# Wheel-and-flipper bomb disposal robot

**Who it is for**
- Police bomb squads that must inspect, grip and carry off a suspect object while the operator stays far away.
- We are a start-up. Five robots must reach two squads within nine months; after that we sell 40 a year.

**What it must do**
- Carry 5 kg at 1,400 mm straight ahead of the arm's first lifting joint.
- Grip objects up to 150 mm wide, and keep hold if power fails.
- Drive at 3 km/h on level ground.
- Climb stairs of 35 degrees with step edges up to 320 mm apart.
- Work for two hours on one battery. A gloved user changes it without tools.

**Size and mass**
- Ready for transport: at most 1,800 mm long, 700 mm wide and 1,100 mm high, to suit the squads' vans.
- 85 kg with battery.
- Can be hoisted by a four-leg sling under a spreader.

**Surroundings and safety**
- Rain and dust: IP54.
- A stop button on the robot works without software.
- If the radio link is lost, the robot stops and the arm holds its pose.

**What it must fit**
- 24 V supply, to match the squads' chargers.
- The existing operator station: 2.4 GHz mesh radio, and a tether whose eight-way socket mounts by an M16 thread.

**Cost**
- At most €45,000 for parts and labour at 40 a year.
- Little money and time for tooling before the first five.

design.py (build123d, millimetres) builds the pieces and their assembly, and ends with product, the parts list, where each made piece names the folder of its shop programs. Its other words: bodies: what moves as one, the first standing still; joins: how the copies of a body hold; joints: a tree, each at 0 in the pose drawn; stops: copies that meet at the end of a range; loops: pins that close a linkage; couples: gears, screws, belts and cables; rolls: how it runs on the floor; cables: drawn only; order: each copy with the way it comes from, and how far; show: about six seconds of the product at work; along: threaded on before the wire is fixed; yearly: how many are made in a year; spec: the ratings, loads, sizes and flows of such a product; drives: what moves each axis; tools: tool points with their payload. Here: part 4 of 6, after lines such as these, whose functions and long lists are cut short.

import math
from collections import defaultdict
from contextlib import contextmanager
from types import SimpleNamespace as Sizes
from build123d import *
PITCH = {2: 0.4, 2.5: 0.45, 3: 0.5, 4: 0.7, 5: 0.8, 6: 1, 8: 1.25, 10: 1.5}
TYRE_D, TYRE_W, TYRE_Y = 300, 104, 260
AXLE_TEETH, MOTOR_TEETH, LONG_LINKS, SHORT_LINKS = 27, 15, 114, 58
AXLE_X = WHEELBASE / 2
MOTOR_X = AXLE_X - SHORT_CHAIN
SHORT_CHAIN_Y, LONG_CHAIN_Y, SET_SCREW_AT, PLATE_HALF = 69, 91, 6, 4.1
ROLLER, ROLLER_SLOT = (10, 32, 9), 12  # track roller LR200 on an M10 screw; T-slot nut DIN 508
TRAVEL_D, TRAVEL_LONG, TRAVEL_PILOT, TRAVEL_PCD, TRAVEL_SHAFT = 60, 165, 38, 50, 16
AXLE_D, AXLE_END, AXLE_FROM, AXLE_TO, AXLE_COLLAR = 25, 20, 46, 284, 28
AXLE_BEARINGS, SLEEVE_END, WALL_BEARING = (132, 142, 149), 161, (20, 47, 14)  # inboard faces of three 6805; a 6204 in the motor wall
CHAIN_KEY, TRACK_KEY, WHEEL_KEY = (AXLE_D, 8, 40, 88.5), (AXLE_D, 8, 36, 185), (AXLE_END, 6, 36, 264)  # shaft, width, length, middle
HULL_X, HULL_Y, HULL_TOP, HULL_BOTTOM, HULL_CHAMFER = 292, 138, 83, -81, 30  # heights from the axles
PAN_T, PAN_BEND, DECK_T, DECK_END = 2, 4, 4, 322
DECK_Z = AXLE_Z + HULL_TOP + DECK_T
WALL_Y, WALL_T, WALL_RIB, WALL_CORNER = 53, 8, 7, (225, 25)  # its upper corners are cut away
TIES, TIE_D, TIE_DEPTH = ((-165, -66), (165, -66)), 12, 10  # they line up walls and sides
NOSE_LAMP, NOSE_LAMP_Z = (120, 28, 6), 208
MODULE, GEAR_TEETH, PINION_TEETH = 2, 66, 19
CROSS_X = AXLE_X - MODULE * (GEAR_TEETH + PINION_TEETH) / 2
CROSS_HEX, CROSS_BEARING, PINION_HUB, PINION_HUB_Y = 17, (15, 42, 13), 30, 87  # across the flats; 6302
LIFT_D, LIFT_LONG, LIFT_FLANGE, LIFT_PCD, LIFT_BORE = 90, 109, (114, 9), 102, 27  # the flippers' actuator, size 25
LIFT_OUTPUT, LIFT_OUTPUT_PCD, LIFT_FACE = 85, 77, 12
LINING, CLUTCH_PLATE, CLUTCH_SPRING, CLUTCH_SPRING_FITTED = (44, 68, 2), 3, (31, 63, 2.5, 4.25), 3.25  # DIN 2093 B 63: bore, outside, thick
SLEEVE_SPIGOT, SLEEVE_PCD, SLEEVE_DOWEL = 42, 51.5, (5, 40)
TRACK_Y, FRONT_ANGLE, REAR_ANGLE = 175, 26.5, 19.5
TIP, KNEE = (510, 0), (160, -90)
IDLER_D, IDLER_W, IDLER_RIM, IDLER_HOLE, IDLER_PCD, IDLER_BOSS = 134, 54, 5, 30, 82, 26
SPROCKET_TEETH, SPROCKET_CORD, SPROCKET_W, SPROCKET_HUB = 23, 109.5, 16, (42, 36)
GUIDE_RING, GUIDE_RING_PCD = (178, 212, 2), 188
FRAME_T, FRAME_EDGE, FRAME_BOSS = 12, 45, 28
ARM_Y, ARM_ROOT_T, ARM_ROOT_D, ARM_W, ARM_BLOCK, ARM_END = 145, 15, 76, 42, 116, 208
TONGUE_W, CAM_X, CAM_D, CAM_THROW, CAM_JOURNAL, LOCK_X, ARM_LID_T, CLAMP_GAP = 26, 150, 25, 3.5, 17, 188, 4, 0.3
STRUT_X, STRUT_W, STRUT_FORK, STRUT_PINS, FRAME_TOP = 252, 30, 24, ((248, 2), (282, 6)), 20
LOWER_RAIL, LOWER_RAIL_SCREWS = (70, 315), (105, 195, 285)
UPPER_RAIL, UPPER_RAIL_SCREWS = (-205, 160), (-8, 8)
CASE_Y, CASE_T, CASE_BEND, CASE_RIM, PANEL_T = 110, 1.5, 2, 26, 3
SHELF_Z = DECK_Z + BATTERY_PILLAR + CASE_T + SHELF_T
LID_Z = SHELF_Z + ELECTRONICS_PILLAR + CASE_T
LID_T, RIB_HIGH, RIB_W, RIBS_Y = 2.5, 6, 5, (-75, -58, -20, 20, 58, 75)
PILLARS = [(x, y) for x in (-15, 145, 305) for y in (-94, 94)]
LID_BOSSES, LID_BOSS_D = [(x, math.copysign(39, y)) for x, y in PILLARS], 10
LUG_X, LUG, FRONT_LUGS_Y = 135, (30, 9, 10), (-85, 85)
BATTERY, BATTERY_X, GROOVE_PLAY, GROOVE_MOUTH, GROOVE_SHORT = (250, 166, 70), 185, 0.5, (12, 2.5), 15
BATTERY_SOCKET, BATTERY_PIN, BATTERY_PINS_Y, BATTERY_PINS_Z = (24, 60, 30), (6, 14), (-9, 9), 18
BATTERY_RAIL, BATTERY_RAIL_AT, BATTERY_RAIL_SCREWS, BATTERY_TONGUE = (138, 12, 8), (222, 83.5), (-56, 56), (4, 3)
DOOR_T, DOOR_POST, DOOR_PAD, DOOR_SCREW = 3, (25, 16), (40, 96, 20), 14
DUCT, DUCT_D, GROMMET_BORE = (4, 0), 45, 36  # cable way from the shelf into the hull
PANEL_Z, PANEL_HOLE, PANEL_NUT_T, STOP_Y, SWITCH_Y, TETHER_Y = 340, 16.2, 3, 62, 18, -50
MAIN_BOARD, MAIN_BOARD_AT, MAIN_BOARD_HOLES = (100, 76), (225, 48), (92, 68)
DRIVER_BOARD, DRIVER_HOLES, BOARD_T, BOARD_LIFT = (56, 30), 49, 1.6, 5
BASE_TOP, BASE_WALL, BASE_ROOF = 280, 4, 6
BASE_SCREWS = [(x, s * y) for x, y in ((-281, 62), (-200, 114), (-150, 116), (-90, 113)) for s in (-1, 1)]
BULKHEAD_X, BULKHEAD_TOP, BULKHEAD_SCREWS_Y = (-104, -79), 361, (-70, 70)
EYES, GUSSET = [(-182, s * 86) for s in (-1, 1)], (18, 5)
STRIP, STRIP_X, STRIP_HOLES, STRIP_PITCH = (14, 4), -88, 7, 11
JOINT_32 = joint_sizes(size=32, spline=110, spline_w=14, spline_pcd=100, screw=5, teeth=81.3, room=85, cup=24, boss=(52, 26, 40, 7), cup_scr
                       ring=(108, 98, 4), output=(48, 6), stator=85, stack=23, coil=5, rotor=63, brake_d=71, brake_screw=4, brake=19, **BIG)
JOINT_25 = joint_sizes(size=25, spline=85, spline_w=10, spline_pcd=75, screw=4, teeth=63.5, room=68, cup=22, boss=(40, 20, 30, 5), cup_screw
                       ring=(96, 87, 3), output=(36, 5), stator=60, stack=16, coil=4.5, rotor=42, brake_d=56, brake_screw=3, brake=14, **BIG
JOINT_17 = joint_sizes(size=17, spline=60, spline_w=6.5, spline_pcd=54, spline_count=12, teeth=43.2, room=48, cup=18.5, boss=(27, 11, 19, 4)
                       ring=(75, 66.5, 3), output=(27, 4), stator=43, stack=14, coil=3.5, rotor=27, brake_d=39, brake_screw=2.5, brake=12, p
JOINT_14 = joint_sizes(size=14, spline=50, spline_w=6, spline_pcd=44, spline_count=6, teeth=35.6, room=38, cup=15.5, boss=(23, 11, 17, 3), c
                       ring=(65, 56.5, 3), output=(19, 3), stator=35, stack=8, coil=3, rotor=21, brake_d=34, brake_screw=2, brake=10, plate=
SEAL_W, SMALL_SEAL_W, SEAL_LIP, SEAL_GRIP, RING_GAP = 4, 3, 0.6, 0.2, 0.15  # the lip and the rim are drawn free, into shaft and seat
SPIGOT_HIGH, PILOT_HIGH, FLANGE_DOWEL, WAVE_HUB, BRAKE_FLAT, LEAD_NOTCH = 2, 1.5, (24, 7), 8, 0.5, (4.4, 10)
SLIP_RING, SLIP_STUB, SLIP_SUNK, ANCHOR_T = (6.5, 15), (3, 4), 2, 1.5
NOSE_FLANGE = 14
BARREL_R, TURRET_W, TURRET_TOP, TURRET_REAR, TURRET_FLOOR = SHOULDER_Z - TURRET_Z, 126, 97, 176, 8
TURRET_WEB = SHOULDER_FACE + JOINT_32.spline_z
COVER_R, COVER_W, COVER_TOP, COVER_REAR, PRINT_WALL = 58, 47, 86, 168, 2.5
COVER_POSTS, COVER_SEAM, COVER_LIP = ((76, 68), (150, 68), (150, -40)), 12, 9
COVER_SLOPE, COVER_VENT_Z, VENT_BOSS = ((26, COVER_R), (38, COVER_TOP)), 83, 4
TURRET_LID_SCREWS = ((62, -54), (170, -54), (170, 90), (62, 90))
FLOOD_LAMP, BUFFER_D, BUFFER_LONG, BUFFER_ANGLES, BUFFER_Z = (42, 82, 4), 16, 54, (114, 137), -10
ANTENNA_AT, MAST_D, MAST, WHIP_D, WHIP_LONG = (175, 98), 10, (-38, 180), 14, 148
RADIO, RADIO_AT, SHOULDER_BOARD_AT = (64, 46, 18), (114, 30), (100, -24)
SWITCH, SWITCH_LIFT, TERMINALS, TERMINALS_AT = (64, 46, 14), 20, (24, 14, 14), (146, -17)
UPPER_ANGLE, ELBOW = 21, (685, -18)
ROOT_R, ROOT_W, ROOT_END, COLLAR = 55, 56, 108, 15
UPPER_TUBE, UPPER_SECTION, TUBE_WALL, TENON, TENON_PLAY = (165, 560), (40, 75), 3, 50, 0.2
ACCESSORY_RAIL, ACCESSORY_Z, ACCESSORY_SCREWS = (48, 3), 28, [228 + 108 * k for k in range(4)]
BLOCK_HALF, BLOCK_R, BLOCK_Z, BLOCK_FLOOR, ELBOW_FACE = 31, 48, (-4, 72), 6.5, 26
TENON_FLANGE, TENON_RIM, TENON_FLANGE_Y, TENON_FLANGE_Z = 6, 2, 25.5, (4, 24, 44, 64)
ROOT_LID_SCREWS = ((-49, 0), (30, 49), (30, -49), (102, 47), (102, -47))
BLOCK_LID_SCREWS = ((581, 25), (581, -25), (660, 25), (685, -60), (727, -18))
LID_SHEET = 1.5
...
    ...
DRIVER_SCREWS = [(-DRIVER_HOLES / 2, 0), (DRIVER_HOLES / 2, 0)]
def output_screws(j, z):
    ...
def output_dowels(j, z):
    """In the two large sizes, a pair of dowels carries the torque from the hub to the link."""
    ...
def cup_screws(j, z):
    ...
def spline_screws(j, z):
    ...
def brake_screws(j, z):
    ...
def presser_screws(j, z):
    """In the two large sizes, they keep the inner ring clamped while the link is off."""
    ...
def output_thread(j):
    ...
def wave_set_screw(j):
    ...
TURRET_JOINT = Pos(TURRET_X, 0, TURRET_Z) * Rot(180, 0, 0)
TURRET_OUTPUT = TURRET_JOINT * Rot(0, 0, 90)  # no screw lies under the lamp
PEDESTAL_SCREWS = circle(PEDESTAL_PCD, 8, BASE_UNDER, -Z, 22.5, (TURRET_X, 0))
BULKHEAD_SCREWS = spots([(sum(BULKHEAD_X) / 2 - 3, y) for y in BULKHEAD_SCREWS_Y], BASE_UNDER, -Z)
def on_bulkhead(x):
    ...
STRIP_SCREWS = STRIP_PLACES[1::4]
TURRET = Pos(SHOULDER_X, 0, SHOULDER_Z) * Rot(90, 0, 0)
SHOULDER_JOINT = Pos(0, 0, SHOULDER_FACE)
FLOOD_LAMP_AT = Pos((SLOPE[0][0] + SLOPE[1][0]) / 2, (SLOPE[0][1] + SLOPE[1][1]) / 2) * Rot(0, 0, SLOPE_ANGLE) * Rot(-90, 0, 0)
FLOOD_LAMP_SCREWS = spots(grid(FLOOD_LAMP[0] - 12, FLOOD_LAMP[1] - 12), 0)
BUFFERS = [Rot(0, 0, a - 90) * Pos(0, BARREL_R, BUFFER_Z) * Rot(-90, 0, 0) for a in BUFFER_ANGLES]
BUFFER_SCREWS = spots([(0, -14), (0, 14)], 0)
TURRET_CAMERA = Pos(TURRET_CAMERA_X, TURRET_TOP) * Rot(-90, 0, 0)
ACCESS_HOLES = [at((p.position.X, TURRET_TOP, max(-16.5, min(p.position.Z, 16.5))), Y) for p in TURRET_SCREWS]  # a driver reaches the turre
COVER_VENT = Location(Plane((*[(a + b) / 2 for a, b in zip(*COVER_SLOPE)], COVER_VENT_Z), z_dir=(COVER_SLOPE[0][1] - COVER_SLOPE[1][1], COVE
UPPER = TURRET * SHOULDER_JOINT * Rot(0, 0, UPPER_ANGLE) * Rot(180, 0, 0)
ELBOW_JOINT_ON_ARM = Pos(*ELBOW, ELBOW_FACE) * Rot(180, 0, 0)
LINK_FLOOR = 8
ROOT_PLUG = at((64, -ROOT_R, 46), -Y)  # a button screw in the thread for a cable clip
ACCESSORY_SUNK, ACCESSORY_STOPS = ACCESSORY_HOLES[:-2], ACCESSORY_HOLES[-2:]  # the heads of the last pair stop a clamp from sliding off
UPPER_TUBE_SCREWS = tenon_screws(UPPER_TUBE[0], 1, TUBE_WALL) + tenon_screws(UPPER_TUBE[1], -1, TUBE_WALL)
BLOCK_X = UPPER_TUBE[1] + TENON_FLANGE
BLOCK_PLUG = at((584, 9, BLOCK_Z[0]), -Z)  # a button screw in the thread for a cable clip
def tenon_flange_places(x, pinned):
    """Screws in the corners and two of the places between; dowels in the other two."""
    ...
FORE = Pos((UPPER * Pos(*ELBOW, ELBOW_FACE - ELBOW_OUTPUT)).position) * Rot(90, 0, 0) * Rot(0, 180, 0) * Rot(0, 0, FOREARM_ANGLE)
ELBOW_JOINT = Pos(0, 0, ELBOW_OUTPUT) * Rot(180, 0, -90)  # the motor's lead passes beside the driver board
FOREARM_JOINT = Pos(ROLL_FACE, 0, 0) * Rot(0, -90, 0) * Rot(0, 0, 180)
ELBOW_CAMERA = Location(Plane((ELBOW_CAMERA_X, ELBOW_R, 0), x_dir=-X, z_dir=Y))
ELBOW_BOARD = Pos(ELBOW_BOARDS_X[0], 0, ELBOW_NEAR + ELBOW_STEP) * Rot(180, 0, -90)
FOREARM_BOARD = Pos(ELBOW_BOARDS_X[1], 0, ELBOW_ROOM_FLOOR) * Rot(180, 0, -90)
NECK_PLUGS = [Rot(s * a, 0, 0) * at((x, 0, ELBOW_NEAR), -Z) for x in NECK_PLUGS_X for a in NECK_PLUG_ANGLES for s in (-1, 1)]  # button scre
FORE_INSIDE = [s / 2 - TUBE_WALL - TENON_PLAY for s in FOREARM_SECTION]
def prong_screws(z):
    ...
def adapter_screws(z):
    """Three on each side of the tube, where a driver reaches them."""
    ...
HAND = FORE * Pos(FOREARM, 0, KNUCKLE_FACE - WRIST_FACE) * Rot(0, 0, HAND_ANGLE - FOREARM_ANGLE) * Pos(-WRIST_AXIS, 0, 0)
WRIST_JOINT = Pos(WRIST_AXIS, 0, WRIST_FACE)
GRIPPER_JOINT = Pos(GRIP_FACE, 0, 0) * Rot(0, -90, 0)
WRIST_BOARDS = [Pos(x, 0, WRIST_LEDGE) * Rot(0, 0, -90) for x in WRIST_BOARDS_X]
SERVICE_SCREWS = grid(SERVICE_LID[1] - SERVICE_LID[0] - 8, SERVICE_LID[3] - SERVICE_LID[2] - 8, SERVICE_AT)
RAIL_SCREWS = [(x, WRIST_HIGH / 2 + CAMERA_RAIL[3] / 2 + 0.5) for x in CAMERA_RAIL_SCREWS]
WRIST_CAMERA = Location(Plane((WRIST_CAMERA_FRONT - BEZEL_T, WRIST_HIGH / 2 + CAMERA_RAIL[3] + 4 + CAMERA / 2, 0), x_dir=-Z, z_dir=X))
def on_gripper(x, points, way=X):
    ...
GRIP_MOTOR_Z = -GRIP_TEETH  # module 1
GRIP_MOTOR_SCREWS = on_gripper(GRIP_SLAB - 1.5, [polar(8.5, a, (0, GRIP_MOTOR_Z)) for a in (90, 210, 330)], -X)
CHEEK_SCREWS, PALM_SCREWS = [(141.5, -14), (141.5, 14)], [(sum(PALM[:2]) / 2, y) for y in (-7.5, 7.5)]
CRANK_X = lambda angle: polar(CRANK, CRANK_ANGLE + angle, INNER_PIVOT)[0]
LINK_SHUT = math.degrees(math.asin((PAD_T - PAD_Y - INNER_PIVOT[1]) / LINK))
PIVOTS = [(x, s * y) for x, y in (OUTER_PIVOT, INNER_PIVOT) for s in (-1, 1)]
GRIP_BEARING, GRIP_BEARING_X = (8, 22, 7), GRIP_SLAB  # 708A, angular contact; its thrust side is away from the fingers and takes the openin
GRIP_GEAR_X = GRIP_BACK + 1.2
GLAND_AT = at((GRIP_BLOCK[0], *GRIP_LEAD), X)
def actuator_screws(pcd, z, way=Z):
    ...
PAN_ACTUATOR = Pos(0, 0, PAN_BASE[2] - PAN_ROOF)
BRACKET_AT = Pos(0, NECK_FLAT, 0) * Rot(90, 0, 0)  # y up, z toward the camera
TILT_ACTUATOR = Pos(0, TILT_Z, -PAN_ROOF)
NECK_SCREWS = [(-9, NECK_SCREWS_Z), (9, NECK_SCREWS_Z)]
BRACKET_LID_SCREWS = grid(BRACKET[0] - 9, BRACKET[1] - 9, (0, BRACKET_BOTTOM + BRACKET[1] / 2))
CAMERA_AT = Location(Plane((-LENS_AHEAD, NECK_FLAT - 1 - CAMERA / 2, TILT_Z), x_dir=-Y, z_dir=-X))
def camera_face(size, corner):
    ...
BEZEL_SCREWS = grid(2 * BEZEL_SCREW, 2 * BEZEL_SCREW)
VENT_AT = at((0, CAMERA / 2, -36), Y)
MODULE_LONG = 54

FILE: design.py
def make_camera_module():
    with BuildPart() as module:  # in a rubber sleeve that grips the case; the sleeve is drawn free
        layer(camera_face(CAMERA_ROOM + 2 * MODULE_GRIP, 12 + MODULE_GRIP), -MODULE_LONG, -0.5)
        spun([(0, -4), (14, -4), (26, -2), (34, -0.5), (0, -0.5)], CUT)
        with BuildSketch(mode=Mode.PRIVATE) as grooves:  # they lead the cable to the socket at the rear, and the air to the vent
            with PolarLocations(CAMERA_ROOM / 2, 4):
                Rectangle(2 * LEAD_GROOVE[1], LEAD_GROOVE[0])
        layer(grooves.sketch, -MODULE_LONG, -0.5, CUT)
        layer(oblong(-9, 9, -9, 9, 1), -MODULE_LONG, 3 - MODULE_LONG, CUT)
    return module.part


def make_vent():
    with BuildPart() as vent:
        spun([(0, -7), (8, -7), (8, 0), (17, 0), (17, 4, 1.5), (0, 4)])
    return vent.part


# ---------------------------------------------------------------- where each copy sits, what it moves with, and when it goes in

PLACES, BODIES, SCREWS = defaultdict(list), defaultdict(list), {}
JOINS, JOINTS, COUPLES, LOOPS, STOPS, DRIVES, ORDER = [], [], [], [], [], [], []
BENCH = [ORDER]  # the steps of the group that is being built
SCREW_LENGTHS = (4, 5, 6, 8, 10, 12, 14, 16, 20, 25, 30, 35, 40, 45, 50)
WORLD = Pos()


def point(frame, *local):
    return [round(c, 4) for c in (frame * Pos(*local)).position]


def way(frame, direction=Z):
    return [round(c, 7) for c in (frame * Pos(direction)).position - frame.position]


def lay(name, place, body):
    PLACES[name].append(place)
    BODIES[body].append(f"{name}-{len(PLACES[name])}")
    return BODIES[body][-1]


def step(names, coming_from, travel):
    BENCH[-1].append({"put": names, "from": coming_from, "travel": travel} if BENCH[-1] else {"put": names})
    return names


def put(name, place, body, side=Z, travel=40):
    """One copy, which comes from that side of its own place."""
    return step([lay(name, place, body)], way(place, side), travel)[0]


def put_all(name, places, body, side=Z, travel=40):
    return step([lay(name, p, body) for p in places], way(places[0], side), travel)


def put_unit(names, place, bodies, side=Z, travel=40):
    """The fixed and the turning part of a bought unit."""
    return step([lay(name, place, body) for name, body in zip(names, bodies)], way(place, side), travel)


def put_bearing(kind, place, outer, inner, side=Z, travel=40):
    return put_unit([f"{kind} outer ring", f"{kind} inner ring"], place, [outer, inner], side, travel)


def wind(name, place, body, how="wound"):
    BENCH[-1].append({"put": [lay(name, place, body)], "in_place": how})
    return BODIES[body][-1]


def screw(kind, size, places, body, grip=0, thread=0, length=None):
    """The longest stock screws that pass grip and stay short of the thread's end; their heads seat grip above the places."""
    length = length or max(n for n in SCREW_LENGTHS if n <= grip + thread - 1.5 * PITCH[size] + 1e-6)
    name = f"{kind} screw M{size}x{length}"
    SCREWS[name] = (kind, size, length)
    sides = defaultdict(list)
    for p in raised(places, grip):
        sides[tuple(round(c, 3) + 0 for c in way(p))].append(p)
    return [copy for alike in sides.values() for copy in put_all(name, alike, body, travel=length + 2)]


@contextmanager
def group(name, frame, side=Z, travel=60):
    """What is built inside is built aside, and goes in as one from that side of the frame."""
    BENCH.append([])
    yield
    steps = BENCH.pop()
    ORDER.append({"group": name, "steps": steps})
    step([f"@{name}"], way(frame, side), travel)


def join(a, b, how):
    JOINS.append([a, b, how])


def hinge(name, on, frame, axis=Z, moves=None, **more):
    JOINTS.append({"name": name, "type": "hinge", "on": on, "moves": moves or name, "at": point(frame, 0, 0, 0), "axis": way(frame, axis), **more})


def drive(joint, by, rated, peak, speed, brake):
    DRIVES.append({"joint": joint, "by": by, "rated": rated, "peak": peak, "speed": speed, "brake": brake})


def fit_key(key, frame, body):
    shaft, wide, long, z = key
    put(f"Key {wide}x{long}", frame * Pos(key_floor(shaft, wide), 0, z), body, X, wide)


def screw_tapping(d, length, places, body):
    put_all(f"Tapping screw {d}x{length}", places, body, travel=length + 2)


def press_dowels(d, long, places, into, body):
    JOINS.extend([pin, into, "press"] for pin in put_all(f"Dowel {d}x{long}", places, body, travel=long + 10))


def fit_board(name, holes, frame, body, travel=40):
    put_all("Standoff M3x5", within(frame, spots(holes, 0)), body)
    put(name, frame * Pos(0, 0, BOARD_LIFT), body, travel=travel)
    screw("Cap", 3, within(frame, spots(holes, BOARD_LIFT)), body, BOARD_T, 4.2)


def fit_clamp_ring(name, j, frame, body, through=0, thread=0):
    with group(f"{name} clamp ring", frame, -Z):
        ring = put(f"Clamp ring {j.size}", frame, body)
        join(put(f"Lip seal {j.size}", frame, body, -Z), ring, "press")
    screw("Countersunk", j.ring[2], within(frame, ring_screws(j, j.face + through)), body, j.face - 1 + through, thread)


# Hull and running gear

SIDE_NAMES = ("left", "right")
CORNERS = [(side, f"{SIDE_NAMES[k]} {'front' if (s < 0) == (k == 0) else 'rear'}", s) for k, side in enumerate(SIDES) for s in (-1, 1)]


def flipper_angle(corner, s):
    lift = FRONT_ANGLE if "front" in corner else REAR_ANGLE
    return lift if s > 0 else 180 - lift


def far_gap(chain):
    """Where a gap of the chain's far sprocket points, seen from outside."""
    wheels, links = CHAINS[chain]
    x, y = min(chain_pins(wheels, links))
    return math.degrees(math.atan2(y, x - min(wheels)[0][0]))


def axle_frame(side, corner, s):
    """The axle stands so that its keyed sprockets suit both the chain and the track."""
    cog = flipper_angle(corner, s) + s * track_blocks()[6].orientation.Z
    gaps = [(s < 0) * far_gap("Coupling") + 360 * k / AXLE_TEETH for k in range(AXLE_TEETH)]
    return side * Pos(s * AXLE_X, 0, 0) * Rot(0, 0, min(gaps, key=lambda a: abs(math.remainder(a - cog, 360 / SPROCKET_TEETH))))


def flipper_frame(side, corner, s):
    return side * Pos(s * AXLE_X, 0, 0) * Rot(0, 0, flipper_angle(corner, s))


def cross_frame(side, corner, s):
    """The shaft stands so that the pinions mesh, with their set screws upward."""
    ahead, teeth_back = flipper_angle(corner, s) % (360 / GEAR_TEETH), PINION_TEETH // 4 + 0.5
    return side * Pos(-CROSS_X, 0, 0) * Rot(0, 0, 180 - (360 * teeth_back + ahead * GEAR_TEETH) / PINION_TEETH)


def fit_sprocket(teeth, bore, place, body, side):
    sprocket = put(f"Chain sprocket {teeth}", place, body, side, 75)
    screw("Set", 5, [place * at((0, bore / 2 + 8, SET_SCREW_AT), Y)], body, length=8)
    return sprocket


def fit_tensioner(chain, side, body):
    """A roller spreads one run of the chain; its screw clamps it anywhere along the slot."""
    (x, y), _, chain_y = TENSIONERS[chain]
    put("Slot nut", side * Pos(x, y, WALL_Y), "hull", -Z, 10)
    put(f"{chain} roller spacer", side * Pos(x, y, WALL_Y + WALL_T), "hull")
    seat_at = side * Pos(x, y, chain_y - ROLLER[2] / 2)
    roller = put_bearing("Chain roller", seat_at, body, "hull")[0]
    screw("Button", 10, [side * Pos(x, y, WALL_Y + 7)], "hull", chain_y + ROLLER[2] / 2 - WALL_Y - 7, 14.8)
    hinge(body, "hull", seat_at)
    return roller


def fit_flipper_actuator(side, shaft, body):
    case, face = side * Pos(-CROSS_X, 0, WALL_Y), shaft * Pos(0, 0, WALL_Y + LIFT_FACE)
    unit = step([lay("Flipper actuator", case, "hull"), lay("Flipper actuator output", shaft * Pos(0, 0, WALL_Y), body)], way(side, -Z), 40)
    screw("Cap", 5, within(case, lift_screws(0)), "hull", LIFT_FLANGE[1], length=16)
    put("Clutch lining", face, body)
    put("Clutch hub", face, body)
    put("Clutch lining", face * Pos(0, 0, LINING[2] + CLUTCH_PLATE), body)
    put("Pressure plate", face, body)
    put("Clutch spring", face, body)
    put("Clutch shim", face * Pos(0, 0, CLUTCH_SHIM_Z), body)
    put("Clutch cover", face, body)
    screw("Cap", 4, within(face, clutch_screws(0)), body, CLUTCH_HIGH - CLUTCH_COUNTERBORE, 8)
    return unit


def fit_flipper_encoder(side, corner, s):
    """On the wall across from the actuator."""
    case, rotor = side * Pos(-CROSS_X, 0, -WALL_Y), cross_frame(side, corner, s) * Pos(0, 0, -WALL_Y)
    step([lay("Flipper encoder", case, "hull"), lay("Flipper encoder rotor", rotor, f"{corner.split()[1]} cross shaft")], way(case), 20)
    screw("Cap", 3, within(case, lift_encoder_screws(0)), "hull", 3, length=10)


def build_hull():
    put("Belly pan", WORLD, "hull")
    put("Nose lamp", NOSE_LAMP_AT, "hull")
    screw("Countersunk", 3, within(NOSE_LAMP_AT, NOSE_LAMP_SCREWS), "hull", NOSE_LAMP[2], length=12)
    put_all("Lock nut", turned_over(within(NOSE_LAMP_AT, NOSE_LAMP_SCREWS), -PAN_T), "hull")
    motors, lifts, pinions, wheels, rollers = {}, {}, {}, {}, {}
    for (side, corner, s), across, hand in zip(CORNERS[::2], CORNERS[-2::-2], SIDE_NAMES):
        end, motor = corner.split()[1], side * Pos(MOTOR_X, 0, WALL_Y)
        shaft = motor * Rot(0, 0, far_gap("Drive"))
        with group(f"{hand} motor wall", side, travel=260):
            put("Motor wall", side, "hull")
            motors[hand] = step([lay("Travel motor", motor, "hull"), lay("Travel motor shaft", shaft, f"{hand} motor shaft")], way(side, -Z), 60)
            screw("Countersunk", 5, within(side, raised(TRAVEL_SCREWS, -WALL_T)), "hull", WALL_T, 12)
            lifts[end] = fit_flipper_actuator(side, cross_frame(side, corner, s), f"{end} cross shaft")
            fit_flipper_encoder(*across)
            fit_key(MOTOR_KEY, shaft, f"{hand} motor shaft")
            wheels[hand] = fit_sprocket(MOTOR_TEETH, TRAVEL_SHAFT, shaft * Pos(0, 0, SHORT_CHAIN_Y - WALL_Y), f"{hand} motor shaft", Z)
            for chain in CHAINS:
                rollers[hand, chain] = fit_tensioner(chain, side, f"{hand} {chain.lower()} roller")
        screw("Button", 4, within(side, WALL_UNDER), "hull", PAN_T, 9)  # tightened last, when the ties have lined up walls and sides
        hinge(f"{hand} motor shaft", "hull", motor)
    put_all("Cross tie", within(SIDES[0], spots(TIES, 0)), "hull", travel=2 * TIE_END)
    for side, corner, s in CORNERS[::2]:
        end, shaft = corner.split()[1], cross_frame(side, corner, s)
        body = f"{end} cross shaft"
        put("Cross shaft", shaft * Rot(0, 0, 30), body, travel=290)
        other = "right" if corner.startswith("left") else "left"
        for half, name in ((shaft, corner), (shaft * Rot(180, 0, 0), f"{other} {end}")):
            pinions[name] = put("Pinion", half, body, travel=70)
            screw("Set", 5, [half * PINION_SCREW], body, (CROSS_HEX - PINION_HUB) / 2 + 6, length=6)
        hinge(body, "hull", shaft)
    for k, hand in enumerate(SIDE_NAMES):
        side, sprockets = SIDES[k], {}
        with group(f"{hand} side", side, travel=110):
            put("Hull side", side, "hull")
            put("Blanking grommet", side * Pos(*KEY_HOLE_AT, HULL_Y), "hull")
            for _, corner, s in CORNERS[2 * k:2 * k + 2]:
                put_bearing("6302", side * Pos(s * CROSS_X, 0, JOURNAL_Y), "hull", f"{corner.split()[1]} cross shaft", -Z)
                sprockets[s] = build_axle(side, corner, s, pinions[corner])
        screw("Countersunk", 5, within(side, spots(TIES, TIE_END)), "hull", HULL_Y - TIE_END, 12)
        screw("Button", 4, within(side, SIDE_UNDER), "hull", PAN_T, 9)
        driven, coupled = (f"{CORNERS[2 * k + i][1]} wheel" for i in (1, 0))
        for chain, follower, wheel, driver in (("Drive", f"{hand} motor shaft", wheels[hand], sprockets[1][1]), ("Coupling", coupled, sprockets[-1][0], sprockets[1][0])):
            belt = wind(f"{chain} chain", side * Pos(0, 0, TENSIONERS[chain][2]), "hull")
            COUPLES.append({"follows": follower, "drive": driven, "between": [wheel, driver], "belt": belt})
            COUPLES.append({"follows": f"{hand} {chain.lower()} roller", "drive": driven, "between": [rollers[hand, chain], driver], "belt": belt})
        drive(driven, motors[hand], 49, 98, 390, True)
        corner = CORNERS[2 * k][1]
        drive(f"{corner} flipper", lifts[corner.split()[1]], 340, 400, 12, True)


def build_axle(side, corner, s, pinion):
    j, flipper, wheel = JOINT_32, f"{corner} flipper", f"{corner} wheel"
    sleeve, axle, seat_at = flipper_frame(side, corner, s), axle_frame(side, corner, s), side * Pos(s * AXLE_X, 0, 0)
    put_bearing("Crossed roller 60", seat_at * Pos(0, 0, ROLLER_Y), "hull", flipper)
    with group(f"{flipper} sleeve", sleeve):
        tube = put("Flipper sleeve", sleeve, flipper)
        press_dowels(*SLEEVE_DOWEL, within(sleeve, sleeve_dowels((ROLLER_Y + ARM_Y - SLEEVE_DOWEL[1]) / 2)), tube, flipper)
    fit_clamp_ring(flipper, j, seat_at * Pos(0, 0, HULL_Y + j.face) * Rot(180, 0, 0), "hull", thread=9)
    gear = put("Flipper gear", sleeve, flipper, -Z)
    screw("Cap", 5, within(sleeve, GEAR_SCREWS), flipper, length=20)
    for k, from_side in ((0, -Z), (1, Z), (2, Z)):
        put_bearing("6805", axle * Pos(0, 0, AXLE_BEARINGS[k]), flipper, wheel, from_side)
    shaft = put("Axle", axle, wheel, travel=130)
    join(put("Axle seal", axle * Pos(0, 0, SLEEVE_END - SEAL_W - 1.5), flipper, travel=130), tube, "press")
    put("Circlip 25", axle * Pos(0, 0, AXLE_BEARINGS[0] - CIRCLIPS[AXLE_D][1]), wheel, -Z, 90)
    fit_key(CHAIN_KEY, axle, wheel)
    sprockets = [fit_sprocket(AXLE_TEETH, AXLE_D, axle * Pos(0, 0, LONG_CHAIN_Y), wheel, -Z)]
    if s > 0:
        sprockets.append(fit_sprocket(AXLE_TEETH, AXLE_D, axle * Pos(0, 0, SHORT_CHAIN_Y), wheel, -Z))
    join(put_bearing("6204", axle * Pos(0, 0, WALL_BEARING_Y), "hull", wheel, -Z)[1], shaft, "press")
    put("Circlip 20", axle * Pos(0, 0, WALL_BEARING_Y - CIRCLIPS[WALL_BEARING[0]][1]), wheel, -Z, 10)
    lift, cross = (FRONT_ANGLE if "front" in corner else REAR_ANGLE), f"{corner.split()[1]} cross shaft"
    hinge(flipper, "hull", seat_at, Z * s, range=[-90 - lift, 90 - lift])
    hinge(wheel, "hull", Pos(seat_at.position), -Y)
    COUPLES.append({"follows": cross, "drive": flipper, "ratio": GEAR_TEETH / PINION_TEETH, "between": [pinion, gear]} if s < 0 else
                   {"follows": flipper, "drive": cross, "ratio": PINION_TEETH / GEAR_TEETH, "between": [gear, pinion]})
    return sprockets


def build_flipper(side, corner, s):
    flipper, wheel = f"{corner} flipper", f"{corner} wheel"
    arm, axle = flipper_frame(side, corner, s), axle_frame(side, corner, s)
    outward = arm * Pos(0, 0, TRACK_Y)
    blade = outward * Rot(0 if s > 0 else 180, 0, 0)
    put("Flipper arm", arm, flipper, travel=150)
    screw("Cap", 5, within(arm, raised(FLIPPER_SCREWS, -ARM_ROOT_T)), flipper, ARM_ROOT_T, 12)
    fit_key(TRACK_KEY, axle, wheel)
    with group(f"{corner} track sprocket", axle, travel=130):
        sprocket = put("Track sprocket", axle * Pos(0, 0, TRACK_Y), wheel)
        for turn in (0, 180):
            face = axle * Pos(0, 0, TRACK_Y) * Rot(turn, 0, 0) * Pos(0, 0, SPROCKET_W / 2)
            put("Guide ring", face, wheel)
            screw("Button", 3, within(face, spots(GUIDE_RING_SCREWS, 0)), wheel, GUIDE_RING[2], SPROCKET_W / 2 - 0.5)
    put("Circlip 25", axle * Pos(0, 0, SPROCKET_END) * Rot(0, 0, 180), wheel, travel=110)
    idlers = {}
    with group(f"{corner} flipper frame", arm, travel=140):
        frame = put("Flipper frame", blade, flipper)
        for name, centre in (("knee", KNEE), ("tip", TIP)):
            body, middle = f"{corner} {name} idler", blade * Pos(*centre)
            halves = middle, middle * Rot(180, 0, 0)
            join(put("Idler housing", middle, flipper), frame, "press")
            with group(f"{body} axle", middle):
                shaft = put("Idler axle", middle, body)
                rings = [put_bearing("F6804", halves[0] * Pos(0, 0, IDLER_COLLAR), flipper, body)[1]]
            rings.append(put_bearing("F6804", halves[1] * Pos(0, 0, IDLER_COLLAR), flipper, body)[1])
            JOINS.extend([ring, shaft, "press"] for ring in rings)
            for half in halves:
                idlers[body] = put("Idler disc", half, body)
                screw("Countersunk", 6, [half * Pos(0, 0, IDLER_SOCKET - 0.5)], body, IDLER_RIM + 0.5, 13)
            hinge(body, flipper, Pos(middle.position), -Y)
        put("Lower rail", blade * LOWER_RUN, flipper, Y)
        screw("Cap", 4, within(blade * LOWER_RUN, rail_screws(LOWER_RAIL_SCREWS)), flipper, GROOVE_FLOOR - 4.2, 10)
        put("Strut", blade, flipper, Y)
        put_all("Ring screw", [outward * Pos(x, s * y, STRUT_FORK / 2) * Rot(0, 0, s * ring) for (x, y), ring in zip(STRUT_PINS, (110, 15))], flipper)
        put("Upper rail", blade * UPPER_RUN, flipper, Y)
        screw("Cap", 4, within(blade * UPPER_RUN, rail_screws(UPPER_RAIL_SCREWS)), flipper, GROOVE_FLOOR - 4.2, 10)
    put("Eccentric", arm * Pos(CAM_X, 0, ARM_TOP), flipper)
    put("Tensioner lid", arm * Pos(0, 0, ARM_TOP), flipper)
    screw("Button", 4, within(arm, spots(ARM_LID_SCREWS, ARM_TOP)), flipper, ARM_LID_T, 9.5)
    screw("Cap", 6, within(arm, spots([(LOCK_X, 0)], ARM_FLOOR)), flipper, FRAME_T + ARM_LID_T, 11)
    with group(f"{corner} track", arm, travel=140):  # the endless track goes round the sprocket and the frame before the tongue is laid in
        inserts = put_all("Track rod", within(blade, track_rods()), flipper) + [wind("Track cord", blade, flipper)]
        track = wind("Track", blade, flipper, "poured")
    JOINS.extend([track, insert, "overmould"] for insert in inserts)
    for body, idler in idlers.items():
        COUPLES.append({"follows": body, "drive": wheel, "between": [idler, sprocket], "belt": track})


def build_wheel(side, corner, s):
    wheel, axle = f"{corner} wheel", axle_frame(side, corner, s)
    middle = axle * Pos(0, 0, TYRE_Y)
    fit_key(WHEEL_KEY, axle, wheel)
    with group(wheel, axle, travel=120):
        put("Wheel hub", middle, wheel)
        put("Rim half", middle, wheel, -Z, 120)
        tyre = step([lay("Tyre", Location(Plane(middle.position, x_dir=way(axle, X), z_dir=-Y)), wheel), lay("Tyre valve", middle, wheel)], way(axle, -Z), 140)
        join(*tyre, "glue")  # the tube comes with its valve bonded in
        put("Rim half", middle * Rot(180, 0, 0), wheel, Z, 80)
        screw("Cap", 6, within(middle, WHEEL_SCREWS), wheel, length=16)
    put("Wheel washer", axle * Pos(0, 0, AXLE_TO), wheel)
    screw("Cap", 8, [axle * Pos(0, 0, AXLE_TO - 0.5)], wheel, 2.5, 18)


# The arm's joints

def fit_output(name, j, frame, fixed, moving):
    with group(f"{name} output", frame, -Z, j.end + 10):
        hub = put(f"Output hub {j.size}", frame, moving)
        if j.dowelled:
            press_dowels(j.output[1], FLANGE_DOWEL[0], within(frame, output_dowels(j, FLANGE_DOWEL[0] - FLANGE_DOWEL[1])), hub, moving)
        join(put_bearing(f"Crossed roller {j.bearing[0]}", frame * Pos(0, 0, j.face), fixed, moving, -Z)[1], hub, "press")
        join(put(f"Presser flange {j.size}", frame, moving, -Z), hub, "press")
        screw("Countersunk", 3, within(frame, presser_screws(j, j.hub_z)), moving, j.hub_z, 6.5)
        tube = put(f"Cable tube {j.size}", frame, moving)
        join(tube, hub, "glue")
    return tube

def fit_gear_and_motor(name, j, frame, output, fixed, moving, tube):
    """frame is the joint's place in its housing, and output the same place on the link that it turns."""
    size, rotor, (ball, steady) = j.size, f"{name} rotor", ("6803", "6701") if j.shaft == 17 else ("6801", "MR128")
    cup = put(f"Flexspline {size}", output, moving, travel=j.end)
    screw("Cap", j.cup_screw, within(output, cup_screws(j, j.cup_z)), moving, j.boss[3], 2 * j.cup_screw)
    put(f"Circular spline {size}", frame, fixed, travel=j.end)
    with group(f"{name} motor", frame, travel=j.end):
        plate = put(f"Bearing plate {size}", frame, fixed)
        front = put_bearing(ball, frame * Pos(0, 0, j.motor_z - j.shaft_bearing[2]), fixed, rotor)
        with group(f"{name} rotor shaft", frame):
            shaft = put(f"Rotor shaft {size}", frame, rotor)
            magnets = put(f"Rotor {size}", frame, rotor, -Z, 60)
            rear = put_bearing(ball, frame * Pos(0, 0, j.wall_z), fixed, rotor)
        wave = put(f"Wave generator {size}", frame, rotor, -Z)
        screw("Set", 3, [frame * wave_set_screw(j)], rotor, length=4)
        join(put(f"Shaft seal {j.tube}", frame * Pos(0, 0, j.spline_z - WAVE_HUB), rotor, -Z), wave, "press")
        put(f"Preload spring {j.shaft}", frame * Pos(0, 0, j.wall_z + j.shaft_bearing[2]), fixed)
        with group(f"{name} stator", frame, travel=70):
            housing = put(f"Motor housing {size}", frame, fixed)
            stator = put(f"Stator {size}", frame, fixed, -Z)
    screw("Cap", j.screw, within(frame, spline_screws(j, j.spline_z)), fixed, j.spline_w + j.plate + j.foot, 2.5 * j.screw)
    join(put_unit([f"Brake {size}", f"Brake disc {size}"], frame, [fixed, rotor])[1], shaft, "glue")  # brake disc, tube bearing and encoder ring sit in a weak retaining compound, and pull off for service
    with group(f"{name} encoder plate", frame):
        carrier = put(f"Encoder plate {size}", frame, fixed)
        outer, inner = put_bearing(steady, frame * Pos(0, 0, j.encoder_z - j.tube_bearing[2]), fixed, moving, -Z)
    JOINS.extend([[outer, carrier, "press"], [inner, tube, "glue"]])
    join(put_unit([f"Encoder reader {size}", f"Encoder ring {size}"], frame, [fixed, moving])[1], tube, "glue")
    endless = not ARM_AXES[name][1]
    if endless:
        spindle, capsule = put_unit(["Slip ring stator", "Slip ring rotor"], frame, [fixed, moving])
        JOINS.extend([[capsule, tube, "glue"], [spindle, put("Slip ring anchor", frame * Pos(0, 0, j.end), fixed), "glue"]])
    screw("Cap", j.brake_screw, within(frame, brake_screws(j, j.brake_z)), fixed, j.end - j.brake_z + endless * ANCHOR_T, 8)
    JOINS.extend([[magnets, shaft, "glue"], [wave, shaft, "glue"], [stator, housing, "glue"], [front[0], plate, "press"], [front[1], shaft, "press"], [rear[1], shaft, "press"]])
    hinge(rotor, fixed, frame, j_axis(name))
    COUPLES.append({"follows": rotor, "drive": name, "ratio": j.ratio if fixed == name else -j.ratio, "between": [wave, cup], "unit": True})
    drive(name, [stator, magnets], *ARM_AXES[name][2:], True)


# Name: sense about the joint's z, range, rated torque, peak torque (6 A from the driver board, or the gear's limit), speed
ARM_AXES = {
    "turret": (-1, [-150, 150], 84, 158, 16.5),
    "shoulder": (1, [-UPPER_ANGLE, 210 - UPPER_ANGLE], 240, 320, 12),
    "elbow": (-1, [-28, 242], 84, 158, 16.5),
    "forearm roll": (-1, [-170, 170], 20, 54, 30),
    "wrist": (1, [-90 - HAND_ANGLE + FOREARM_ANGLE, 90 - HAND_ANGLE + FOREARM_ANGLE], 20, 54, 20),
    "gripper roll": (-1, None, 8, 22, 60),
}


def j_axis(name):
    return Z * ARM_AXES[name][0]


def arm_hinge(name, on, moves, frame):
    hinge(name, on, frame, j_axis(name), moves, **({"range": ARM_AXES[name][1]} if ARM_AXES[name][1] else {}))


def fit_joint(name, j, frame, output, fixed, moving):
    tube = fit_output(name, j, output, fixed, moving)
    fit_clamp_ring(name, j, frame, fixed, thread=2.4 * j.ring[2])
    fit_gear_and_motor(name, j, frame, output, fixed, moving, tube)


def fit_roll_joint(name, j, frame, fixed, moving):
    with group(f"{name} joint", frame, -Z, j.end + 10):
        put(f"{name.capitalize()} housing", frame, fixed)
        fit_gear_and_motor(name, j, frame, frame, fixed, moving, fit_output(name, j, frame, fixed, moving))
    fit_clamp_ring(name, j, frame, fixed, NOSE_FLANGE, 7.5)
    arm_hinge(name, fixed, moving, frame)


def screw_to_output(j, frame, body, grip):
    screw("Cap", j.output[1], within(frame, output_screws(j, j.hub_z)), body, grip + j.hub_z, output_thread(j))


def fit_lid(name, frame, screws, body):
    put(name, frame, body)
    screw("Button", 3, within(frame, spots(screws, 0)), body, LID_SHEET, 7)


def fit_unit(name, size, frame, body):
    put(name, frame, body)
    screw("Cap", 3, within(frame, unit_screws(size)), body, 3, length=6)


# Deck, cases and electronics

def fit_lugs(lugs, z):
    for lug in lugs:
        put("Lug", Pos(0, 0, z) * lug, "hull")
    screw("Cap", 3, [Pos(0, 0, z) * lug * p for lug in lugs for p in LUG_SCREWS], "hull", LUG[2] / 2, length=8)


def weld_case(hood, *plates):
    hood = put(hood, WORLD, "hull")
    JOINS.extend([put(name, WORLD, "hull", side), hood, "weld"] for name, side in zip(plates, (-X, X)))


def build_deck():
    with group("deck", WORLD, travel=60):
        put("Deck", WORLD, "hull")
        with group("turret base", WORLD):
            put("Turret base", WORLD, "hull")
            with group("pedestal", WORLD):
                put("Pedestal", TURRET_JOINT, "hull")
                fit_joint("turret", JOINT_25, TURRET_JOINT, TURRET_OUTPUT, "hull", "turret")
            put("Bulkhead", WORLD, "hull")
            screw("Cap", 5, raised(PEDESTAL_SCREWS + BULKHEAD_SCREWS, -BASE_ROOF), "hull", BASE_ROOF, 11)
            put("Handle", WORLD, "hull", X)
            screw("Button", 4, on_bulkhead(BULKHEAD_X[0]), "hull", length=30)
            put("Side strip", WORLD, "hull", -Y)
            screw("Button", 4, STRIP_SCREWS, "hull", STRIP[1], length=8)
            put_all("Lifting eye", [Pos(*p, BASE_TOP) for p in EYES], "hull")
        screw("Cap", 5, spots(BASE_SCREWS, DECK_Z, -Z), "hull", DECK_T, 11)
        put("Deck grommet", Pos(*DUCT, DECK_Z), "hull")
        put_all("Battery pillar", spots(PILLARS[:-2], DECK_Z), "hull")
        put_all("Door post", [Pos(*p, DECK_Z) for p in DOOR_POSTS], "hull")
        screw("Cap", 4, spots(PILLARS, DECK_Z, -Z), "hull", DECK_T, 10)
    screw("Countersunk", 4, both_sides(SIDE_TOP + WALL_TOP), "hull", DECK_T, 9)
    put_all("Lifting eye", [Pos(*p, DECK_Z) for p in REAR_EYES], "hull")
    arm_hinge("turret", "hull", "turret", TURRET_JOINT)


def build_boxes():
    step([lay("Battery socket", BATTERY_SOCKET_AT, "hull"), *[lay("Battery contact", BATTERY_SOCKET_AT * p, "hull") for p in battery_pins(-BATTERY_SOCKET[0] / 2)]], way(WORLD), 40)
    screw("Cap", 3, within(BATTERY_SOCKET_AT, unit_screws(BATTERY_SOCKET)), "hull", 3, length=6)
    put_all("Battery rail", BATTERY_RAILS, "hull")
    screw("Cap", 3, [rail * p for rail in BATTERY_RAILS for p in BATTERY_RAIL_HOLES], "hull", BATTERY_RAIL[2], length=12)
    for name, size, place in DECK_UNITS:
        fit_unit(name, size, place, "hull")
    fit_lugs(LUGS, DECK_Z)
    with group("battery case", WORLD, travel=150):
        weld_case("Battery case", "Battery case front")
    put("Shelf", WORLD, "hull", travel=150)
    put("Shelf grommet", Pos(*DUCT, SHELF_Z), "hull")
    put_all("Case pillar", spots(PILLARS, SHELF_Z), "hull")
    for name, size, place in SHELF_UNITS:
        fit_unit(name, size, place, "hull")
    fit_board("Main board", grid(*MAIN_BOARD_HOLES), MAIN_BOARD_PLACE, "hull")
    fit_board("Driver board", DRIVER_SCREWS, TURRET_BOARD, "hull")
    fit_lugs(SHELF_LUGS, SHELF_Z)
    with group("electronics case", WORLD, travel=100):
        weld_case("Electronics case", "Electronics case front", "Rear panel")
        for name, y in (("Stop button", STOP_Y), ("Tether socket", TETHER_Y), ("Main switch", SWITCH_Y)):
            put(name, on_panel(y), "hull")
            put("Panel nut", on_panel(y) * Pos(0, 0, -PANEL_T - PANEL_NUT_T), "hull", -Z)
    put("Ribbed lid", Pos(0, 0, LID_Z), "hull")
    screw("Button", 4, spots(PILLARS, LID_Z), "hull", LID_T, 11)
    screw("Button", 4, spots(LID_BOSSES, LID_Z + LID_T + RIB_HIGH), "hull", length=4)


def load_battery():
    put("Battery", Pos(BATTERY_X, 0, DECK_Z), "hull", X, BATTERY[0] + 20)
    with group("battery door", DOOR_AT):
        door = put("Battery door", DOOR_AT, "hull")
        for name in ("Door pad", "Door gasket"):
            join(put(name, DOOR_AT, "hull", -Z), door, "glue")
    put_all("Door screw", [DOOR_AT * Pos(x, y, DOOR_T) * Rot(0, 0, 180 * (x > 0)) for x, y in DOOR_SCREWS], "hull")


# Cameras

def fit_camera(case, bezel, frame, body):
    shell = put(case, frame, body)
    put("Vent", frame * VENT_AT, body)
    join(put("Camera module", frame, body, travel=80), shell, "press")
    with group(f"{body} bezel", frame):
        ring = put(bezel, frame, body)
        join(put("Camera glass", frame, body, -Z), ring, "glue")
    screw("Countersunk", 3, within(frame, spots(BEZEL_SCREWS, 0)), body, BEZEL_T - 2, 7)


def fit_actuator(name, frame, fixed, moving, reach):
    put("O-ring", frame, fixed, -Z)
    unit = put_unit(["Camera actuator", "Camera actuator output"], frame, [fixed, moving], -Z)
    screw("Countersunk", 3, within(frame, actuator_screws(ACTUATOR_PCD, 0)), fixed, PAN_ROOF, 7)
    hinge(name, fixed, frame, moves=moving, range=[-reach, reach])
    drive(name, unit, 1, 2.5, 45, False)


def screw_through_actuator(frame, body):
    screw("Cap", 3, within(frame, actuator_screws(OUTPUT_PCD, 2 - ACTUATOR_LONG, -Z)), body, length=30)


def build_camera_head(name, frame, host, bezel):
    neck, camera, bracket = f"{name} neck", name, frame * BRACKET_AT
    with group(f"{name} base", frame):
        put("Pan base", frame, host)
        fit_actuator(f"{name} pan", frame * PAN_ACTUATOR, host, neck, 170)
        put("Camera neck", frame, neck)
        screw_through_actuator(frame * PAN_ACTUATOR, neck)
    screw("Cap", 3, within(frame, spots(PAN_SCREWS, 0)), host, PAN_BASE[2] - 11, 7)
    put("Tilt bracket", bracket, neck, -Z)
    screw("Cap", 3, within(bracket, spots(NECK_SCREWS, 0, -Z)), neck, PAN_ROOF, 7)
    fit_actuator(f"{name} tilt", bracket * TILT_ACTUATOR, neck, camera, 80)
    with group(name, bracket):
        fit_camera("Camera case", bezel, frame * CAMERA_AT, camera)
    screw_through_actuator(bracket * TILT_ACTUATOR, camera)
    fit_lid("Bracket lid", bracket * Pos(0, 0, -BRACKET[2]) * Rot(0, 180, 0), BRACKET_LID_SCREWS, neck)


# Turret, arm and hand

def build_turret():
    body, web = "turret", TURRET * Pos(0, 0, TURRET_WEB)
    put("Turret housing", TURRET, body, Y)
    screw_to_output(JOINT_25, TURRET_OUTPUT, body, TURRET_FLOOR)
    screw("Set", 8, within(TURRET, ACCESS_HOLES), body, -2, length=8)
    fit_joint("shoulder", JOINT_32, TURRET * SHOULDER_JOINT, UPPER * Rot(180, 0, 0), body, "upper arm")
    arm_hinge("shoulder", body, "upper arm", TURRET * SHOULDER_JOINT)
    put("Radio", web * Pos(*RADIO_AT), body)
    put_all(f"Standoff M3x{SWITCH_LIFT}", within(web * Pos(*RADIO_AT), unit_screws(RADIO, 3)), body)
    fit_unit("Network switch", SWITCH, web * Pos(*RADIO_AT, 3 + SWITCH_LIFT), body)
    fit_unit("Terminal block", TERMINALS, web * Pos(*TERMINALS_AT), body)
    fit_board("Driver board", DRIVER_SCREWS, web * Pos(*SHOULDER_BOARD_AT), body)
    put("Flood lamp", TURRET * FLOOD_LAMP_AT, body)
    screw("Countersunk", 3, within(TURRET * FLOOD_LAMP_AT, FLOOD_LAMP_SCREWS), body, FLOOD_LAMP[2], 5)
    for place in BUFFERS:
        put("Buffer", TURRET * place, body)
        screw("Cap", 3, within(TURRET * place, BUFFER_SCREWS), body, 5, length=8)
    with group("turret cover", TURRET, travel=150):
        cover, foot = put("Turret cover", TURRET, body), TURRET * at((ANTENNA_AT[0], MAST[0], ANTENNA_AT[1]), Y)
        put("Vent", TURRET * COVER_VENT, body)
        put("Vent nut", TURRET * COVER_VENT * Pos(0, 0, -VENT_BOSS - PANEL_NUT_T), body, -Z, 10)
        mast = put("Antenna mast", foot, body)
        JOINS.extend([[mast, cover, "glue"], [put("Antenna", foot * Pos(0, 0, MAST[1] - MAST[0]), body), mast, "glue"]])
    screw_tapping(2.9, 13, within(web, spots(COVER_POSTS, -4, -Z)), body)
    fit_lid_under("Turret lid", TURRET * Pos(0, 0, -TURRET_W / 2), TURRET_LID_SCREWS, body)
    build_camera_head("turret camera", TURRET * TURRET_CAMERA, body, "Green bezel")


def fit_lid_under(name, frame, screws, body, thread=7):
    put(name, frame * Pos(0, 0, -LID_SHEET), body, -Z)
    screw("Button", 3, within(frame, spots(screws, 0, -Z)), body, LID_SHEET, thread)


def build_upper_arm():
    body, play = "upper arm", TUBE_WALL + TENON_PLAY
    root = put("Arm root", UPPER, body)
    screw_to_output(JOINT_32, UPPER * Rot(180, 0, 0), body, LINK_FLOOR)
    fit_lid("Root lid", UPPER * Pos(0, 0, ROOT_W), ROOT_LID_SCREWS, body)
    screw("Button", 3, [UPPER * ROOT_PLUG], body, length=4)
    with group("upper arm tube", UPPER, X, TENON + 10):
        tube = put("Upper arm tube", UPPER, body)
        put("Accessory rail", UPPER, body, -Y)
        screw("Countersunk", 3, within(UPPER, ACCESSORY_SUNK), body, ACCESSORY_RAIL[1], length=6)
        screw("Button", 3, within(UPPER, ACCESSORY_STOPS), body, ACCESSORY_RAIL[1], length=5)
        with group("elbow block", UPPER, X, TENON + 10):
            press_dowels(5, 16, raised(within(UPPER, tenon_flange_places(BLOCK_X, True)), -10), put("Elbow block", UPPER, body), body)
            screw("Button", 4, [UPPER * BLOCK_PLUG], body, length=6)
            block = put("Elbow tenon", UPPER, body, -X)
            screw("Button", 4, within(UPPER, tenon_flange_places(BLOCK_X, False)), body, TENON_FLANGE, 11.5)
    JOINS.extend([tenon, tube, "glue"] for tenon in (root, block))  # epoxy fills the play of the tenons
    screw("Button", 6, within(UPPER, raised(UPPER_TUBE_SCREWS, -play)), body, play, 10)


def build_forearm():
    body, output = "elbow", UPPER * ELBOW_JOINT_ON_ARM
    with group("elbow", UPPER, -Z):
        put("Elbow housing", FORE, body)
        fit_joint("elbow", JOINT_25, FORE * ELBOW_JOINT, output, body, "upper arm")
        fit_board("Driver board", DRIVER_SCREWS, FORE * FOREARM_BOARD, body, 80)
        fit_roll_joint("forearm roll", JOINT_17, FORE * FOREARM_JOINT, body, "forearm")
        screw("Button", 4, within(FORE, NECK_PLUGS), body, length=4)
        fit_board("Driver board", DRIVER_SCREWS, FORE * ELBOW_BOARD, body)
        put("Elbow cover", FORE, body, -Z)
        screw("Button", 3, within(FORE, spots(ELBOW_COVER_SCREWS, ELBOW_NEAR, -Z)), body, PRINT_WALL, 7)
    screw_to_output(JOINT_25, output, "upper arm", LINK_FLOOR)
    arm_hinge("elbow", "upper arm", body, FORE * ELBOW_JOINT)
    fit_lid("Block lid", UPPER * Pos(0, 0, BLOCK_Z[1]), BLOCK_LID_SCREWS, "upper arm")
    build_camera_head("elbow camera", FORE * ELBOW_CAMERA, body, "Yellow bezel")
    body, inside = "forearm", FORE_INSIDE[1]
    put("Forearm adapter", FORE * FOREARM_JOINT, body, -Z)
    screw_to_output(JOINT_17, FORE * FOREARM_JOINT, body, ADAPTER_T)
    with group(body, FORE, X):
        flange = put("Forearm flange", FORE * FOREARM_JOINT, body)
        tube = put("Forearm tube", FORE, body, X, PRONG + 10)
        knuckle = put("Knuckle", FORE * Pos(FOREARM, 0, 0), body, X, KNUCKLE_TENON + 10)
        screw("Button", 4, within(FORE, prong_screws(inside) + spots([(FOREARM + x, y) for x, y in KNUCKLE_SCREWS], inside)), body, TUBE_WALL + TENON_PLAY, 11)
    JOINS.extend([tenon, tube, "glue"] for tenon in (flange, knuckle))
    screw("Countersunk", 4, within(FORE * FOREARM_JOINT, adapter_screws(-ROLL_FLANGE_T)), body, length=ROLL_FLANGE_T)


def build_wrist():
    body, knuckle, output = "wrist", FORE * Pos(FOREARM, 0, 0), FORE * Pos(FOREARM, 0, KNUCKLE_FACE)
    with group("wrist", HAND):
        put("Wrist housing", HAND, body)
        fit_joint("wrist", JOINT_17, HAND * WRIST_JOINT, output, body, "forearm")
        fit_roll_joint("gripper roll", JOINT_14, HAND * GRIPPER_JOINT, body, "gripper")
        for board in WRIST_BOARDS:
            fit_board("Driver board", DRIVER_SCREWS, HAND * board, body)
        fit_lid_under("Service lid", HAND * Pos(0, 0, -WRIST_W / 2), SERVICE_SCREWS, body, 4.5)
        put("Wrist cover", HAND, body, travel=70)
        screw("Cap", 3, within(HAND, spots(WRIST_COVER_SCREWS, WRIST_W / 2)), body, WRIST_COVER_HIGH, 7)
        with group("wrist camera", HAND, Y):
            fit_camera("Wrist camera case", "Green bezel", HAND * WRIST_CAMERA, body)
        screw("Cap", 3, within(HAND, spots(RAIL_SCREWS, -CAMERA_RAIL[2] / 2, -Z)), body, SADDLE_HALF - CAMERA_RAIL[2] / 2, 8)
    screw_to_output(JOINT_17, output, "forearm", KNUCKLE_FLOOR)
    arm_hinge("wrist", "forearm", body, output)
    put("Knuckle lid", knuckle * Pos(0, 0, -FOREARM_SECTION[1] / 2), "forearm", -Z)
    screw("Countersunk", 3, within(knuckle, spots(KNUCKLE_LID_SCREWS, -FOREARM_SECTION[1] / 2, -Z)), "forearm", 3, 7)


ALONG_HAND = HAND * Location(ALONG_X)  # z along the hand


def build_finger(name, half, nut):
    inner, outer, finger = f"{name} inner link", f"{name} outer link", f"{name} finger"
    links = [half * Pos(*pivot) * Rot(0, 0, LINK_POSE) for pivot in (INNER_PIVOT, OUTER_PIVOT)]
    tip, crank_pin = half * Pos(*polar(LINK, LINK_POSE, INNER_PIVOT)), links[0] * Pos(*polar(CRANK, CRANK_ANGLE))
    with group(finger, half, Y):
        jaw = put("Finger", tip, finger)
        join(put("Finger pad", tip * Pos(0, PAD_Y, 0) * Rot(90, 0, 0), finger), jaw, "glue")
        pins = {inner: [put("Dowel 5x28", links[0] * Pos(LINK, 0, -14), inner)], outer: [put("Dowel 5x28", links[1] * Pos(LINK, 0, -14), outer)]}
        for s in (-1, 1):
            for kind, place, body in zip(("Inner link", "Outer link"), links, (inner, outer)):
                link = put(kind, place * Pos(0, 0, s * (LINK_Z + LINK_T / 2)), body, Z * s)
                if s < 0 and body == inner:
                    pins[inner].append(put("Dowel 4x28", crank_pin * Pos(0, 0, -14), inner))
                JOINS.extend([pin, link, "press"] for pin in pins[body])
    hinge(inner, "gripper", links[0])
    hinge(outer, "gripper", links[1])
    hinge(finger, inner, tip)
    LOOPS.append({"between": [outer, finger], "at": point(links[1], LINK, 0, 0), "axis": way(half)})
    LOOPS.append({"between": [nut, inner], "type": "slot", "at": point(crank_pin, 0, 0, 0), "axis": way(half), "along": way(half, Y)})


def build_gripper():
    body, lead, motor = "gripper", "grip screw", HAND * at((GRIP_MOTOR_X[0], 0, GRIP_MOTOR_Z), X)
    motor = Pos(motor.position - ALONG_HAND.position) * ALONG_HAND
    put("Gripper flange", HAND, body, X)
    screw_to_output(JOINT_14, HAND * GRIPPER_JOINT, body, GRIP_BACK - GRIP_FACE - GRIP_COUNTERBORE)
    with group("gripper body", HAND, X):
        frame = put("Gripper body", HAND, body)
        join(put(f"Shaft seal {GRIP_COLLAR}", ALONG_HAND * Pos(0, 0, GRIP_BASE - SMALL_SEAL_W), body, -Z), frame, "press")
        put("Cable gland", HAND * GLAND_AT, body)
        nut = put("Grip nut", HAND * Pos(CRANK_X(LINK_POSE), 0, 0), "grip nut")
        spindle = put("Grip screw", ALONG_HAND, lead, -Z, 80)
        bearing = put_bearing("708A", ALONG_HAND * Pos(0, 0, GRIP_BEARING_X), body, lead, -Z)
        wheel = put("Grip gear", ALONG_HAND * Pos(0, 0, GRIP_GEAR_X), lead, -Z)
        shaft = motor * Rot(0, 0, 180 / GRIP_TEETH)
        unit = step([lay("Grip motor", motor, body), lay("Grip motor shaft", shaft, "grip motor shaft")], way(motor), 40)
        screw("Cap", 2, raised(within(HAND, GRIP_MOTOR_SCREWS), -2.2), body, length=6)
        pinion = put("Grip gear", shaft * Pos(0, 0, GRIP_GEAR_X - GRIP_MOTOR_X[0]), "grip motor shaft", -Z)
    screw("Cap", 4, within(HAND, on_gripper(GRIP_BASE, GRIP_SCREWS)), body, length=25)
    put_unit(["Thrust housing washer", "Thrust shaft washer"], ALONG_HAND * Pos(0, 0, PALM[0]), [body, lead])
    put("Palm", HAND, body, X)
    screw("Countersunk", 3, within(HAND, spots(PALM_SCREWS, -CHEEK_Z, -Z)), body, CHEEK_T, 8)
    for name, half in (("upper", HAND), ("lower", HAND * Rot(180, 0, 0))):
        build_finger(name, half, "grip nut")
    put("Gripper cheek", HAND, body)
    screw("Countersunk", 3, within(HAND, spots(CHEEK_SCREWS + PALM_SCREWS, CHEEK_Z)), body, CHEEK_T, 6.5)
    press_dowels(PIN_D, 40, within(HAND, spots(PIVOTS, -20)), frame, body)
    JOINS.extend([[wheel, spindle, "glue"], [pinion, unit[1], "glue"], [bearing[0], frame, "glue"]])
    shut, opened = (round(CRANK_X(angle) - CRANK_X(LINK_POSE), 2) for angle in (LINK_SHUT, LINK_OPEN))
    JOINTS.append({"name": "grip", "type": "slide", "on": body, "moves": "grip nut", "at": point(HAND, CRANK_X(LINK_POSE), 0, 0), "axis": way(HAND, X), "range": [shut, opened]})
    STOPS.extend([{"joint": "grip", "at": shut, "between": ["Finger pad-1", "Finger pad-2"]}, {"joint": "grip", "at": opened, "between": [nut, frame]}])
    hinge(lead, body, ALONG_HAND)
    hinge("grip motor shaft", body, motor)
    COUPLES.append({"follows": lead, "drive": "grip", "ratio": -360 / PITCH[GRIP_SCREW], "between": [spindle, nut]})
    COUPLES.append({"follows": "grip motor shaft", "drive": lead, "ratio": -1, "between": [pinion, wheel]})
    drive("grip", unit, 1700, 1950, 2, True)  # at the nut, for 130 N at the pads; no brake: the screw locks itself


build_hull()
build_deck()
for corner in CORNERS:
    build_flipper(*corner)
for corner in CORNERS:
    build_wheel(*corner)
build_boxes()
build_turret()
build_upper_arm()
build_forearm()
build_wrist()
build_gripper()
load_battery()


# ---------------------------------------------------------------- what each piece is

GREY, STEEL, BLACK = "#c9c7cc anodised aluminium", "bright steel", "black rubber"
AL, AL_HARD, AL_SHEET, TOUGH_STEEL = "aluminium 6061-T6", "aluminium 7075-T6", "aluminium 5052-H32", "alloy steel 42CrMo4"

ARM_JOINTS = (JOINT_32, JOINT_25, JOINT_17, JOINT_14)


def made(material, finish, *names):
    return {name: {"folder": name.lower().replace(" ", "_"), "material": material, "finish": finish} for name in names}


def bought(name, material, finish, grams=None, threads=None):
    return {"bought": name, "material": material, "finish": finish} | ({"grams": grams} if grams else {}) | ({"threads": threads} if threads else {})


def threads(places, d, depth, male=False, pitch=None):
    return [{"male": male, "d": d, "pitch": pitch or PITCH[d], "from": point(p, 0, 0, 0), "to": point(p, 0, 0, -depth)} for p in places]


def sized(*names):
    return [f"{name} {j.size}" for name in names for j in ARM_JOINTS]


def joint_units(j, gear_torque, gear_grams, motor_torque, per_amp, motor_grams, brake_torque, brake_grams, bearing_grams):
    reducer = "strain wave reducer, high-torque cup component set {}, {} to 1, {} N m at 2000 rpm, {} N m on average, hub bored {} with a seat for a seal".format(j.size, j.ratio, *gear_torque, j.shaft - 1)
    motor = f"frameless torque motor {j.stator} x {j.stack}, 24 V, {motor_torque} N m, {per_amp} N m per A, Hall sensors"
    brake, encoder = f"spring-applied slim brake {brake_torque} N m, 24 V 5 W", f"absolute ring encoder 17 bit, 5 V, bore {j.tube}"
    bearing = "crossed roller bearing {} x {} x {}".format(*j.bearing)
    return {
        f"Circular spline {j.size}": bought(reducer, "cast iron", "grey steel", round(0.5 * gear_grams)),
        f"Flexspline {j.size}": bought(reducer, "alloy steel", STEEL, round(0.2 * gear_grams)),
        f"Wave generator {j.size}": bought(reducer, "bearing steel", STEEL, round(0.3 * gear_grams), threads([wave_set_screw(j)], 3, 4)),
        f"Stator {j.size}": bought(motor, "laminated steel and copper", "copper", round(0.73 * motor_grams)),
        f"Rotor {j.size}": bought(motor, "steel with neodymium magnets", "nickel", round(0.27 * motor_grams)),
        f"Encoder reader {j.size}": bought(encoder, "FR4", "green plastic"),
        f"Encoder ring {j.size}": bought(encoder, "stainless steel 420", STEEL),
        f"Crossed roller {j.bearing[0]} outer ring": bought(bearing, "bearing steel", STEEL, round(0.55 * bearing_grams)),
        f"Crossed roller {j.bearing[0]} inner ring": bought(bearing, "bearing steel", STEEL, round(0.45 * bearing_grams)),
        f"Lip seal {j.size}": bought(f"rotary shaft seal {j.flange} x {j.seal} x {SEAL_W}, NBR", "rubber NBR", BLACK),
        f"Brake {j.size}": bought(brake, "steel and copper", "zinc steel", round(0.9 * brake_grams)),
        f"Brake disc {j.size}": bought(brake, "steel", STEEL, round(0.1 * brake_grams)),
    }


TRAVEL_UNIT = "brushless planetary gear motor 24 V 400 W, 25 to 1, output in tapered roller bearings for 3.2 kN radial, with brake and encoder"
LIFT_UNIT = f"hollow-shaft strain wave actuator, size 25, 160 to 1, 24 V 150 W, 100 N m, {LIFT_FLANGE[0]} x {LIFT_LONG}, bore {LIFT_BORE}, with brake and encoder"
LIFT_ENCODER_UNIT = f"multi-turn absolute hollow-shaft encoder 14 bit, 5 V, hexagon bore {CROSS_HEX}"
TYRE_UNIT = "pneumatic tyre 4.00-4 with tractor tread, and inner tube with bent valve"
ROLLER_UNIT = "track roller LR200-2RS, {} x {} x {}".format(*ROLLER)
CAMERA_UNIT = "hollow-shaft servo actuator 24 V 8 W, 1 N m, with encoder and CAN driver"
GRIP_UNIT = "brushless planetary gear motor 22 mm, 24 V 25 W, 1.5 N m, IP65, with built-in CAN driver and sheathed cable"
SOCKET_UNIT = "sealed blind-mate power socket, 2 x 100 A and auxiliary contacts"
THRUST_UNIT = "stainless thrust ball bearing SF6-14M, 6 x 14 x 5, packed with waterproof grease"
SLIP_UNIT = "miniature capsule slip ring {} x {}, 12 ways of 1 A".format(*SLIP_RING)
STANDARDS = {"Cap": "ISO4762", "Button": "ISO7380", "Countersunk": "ISO10642", "Set": "ISO4026"}
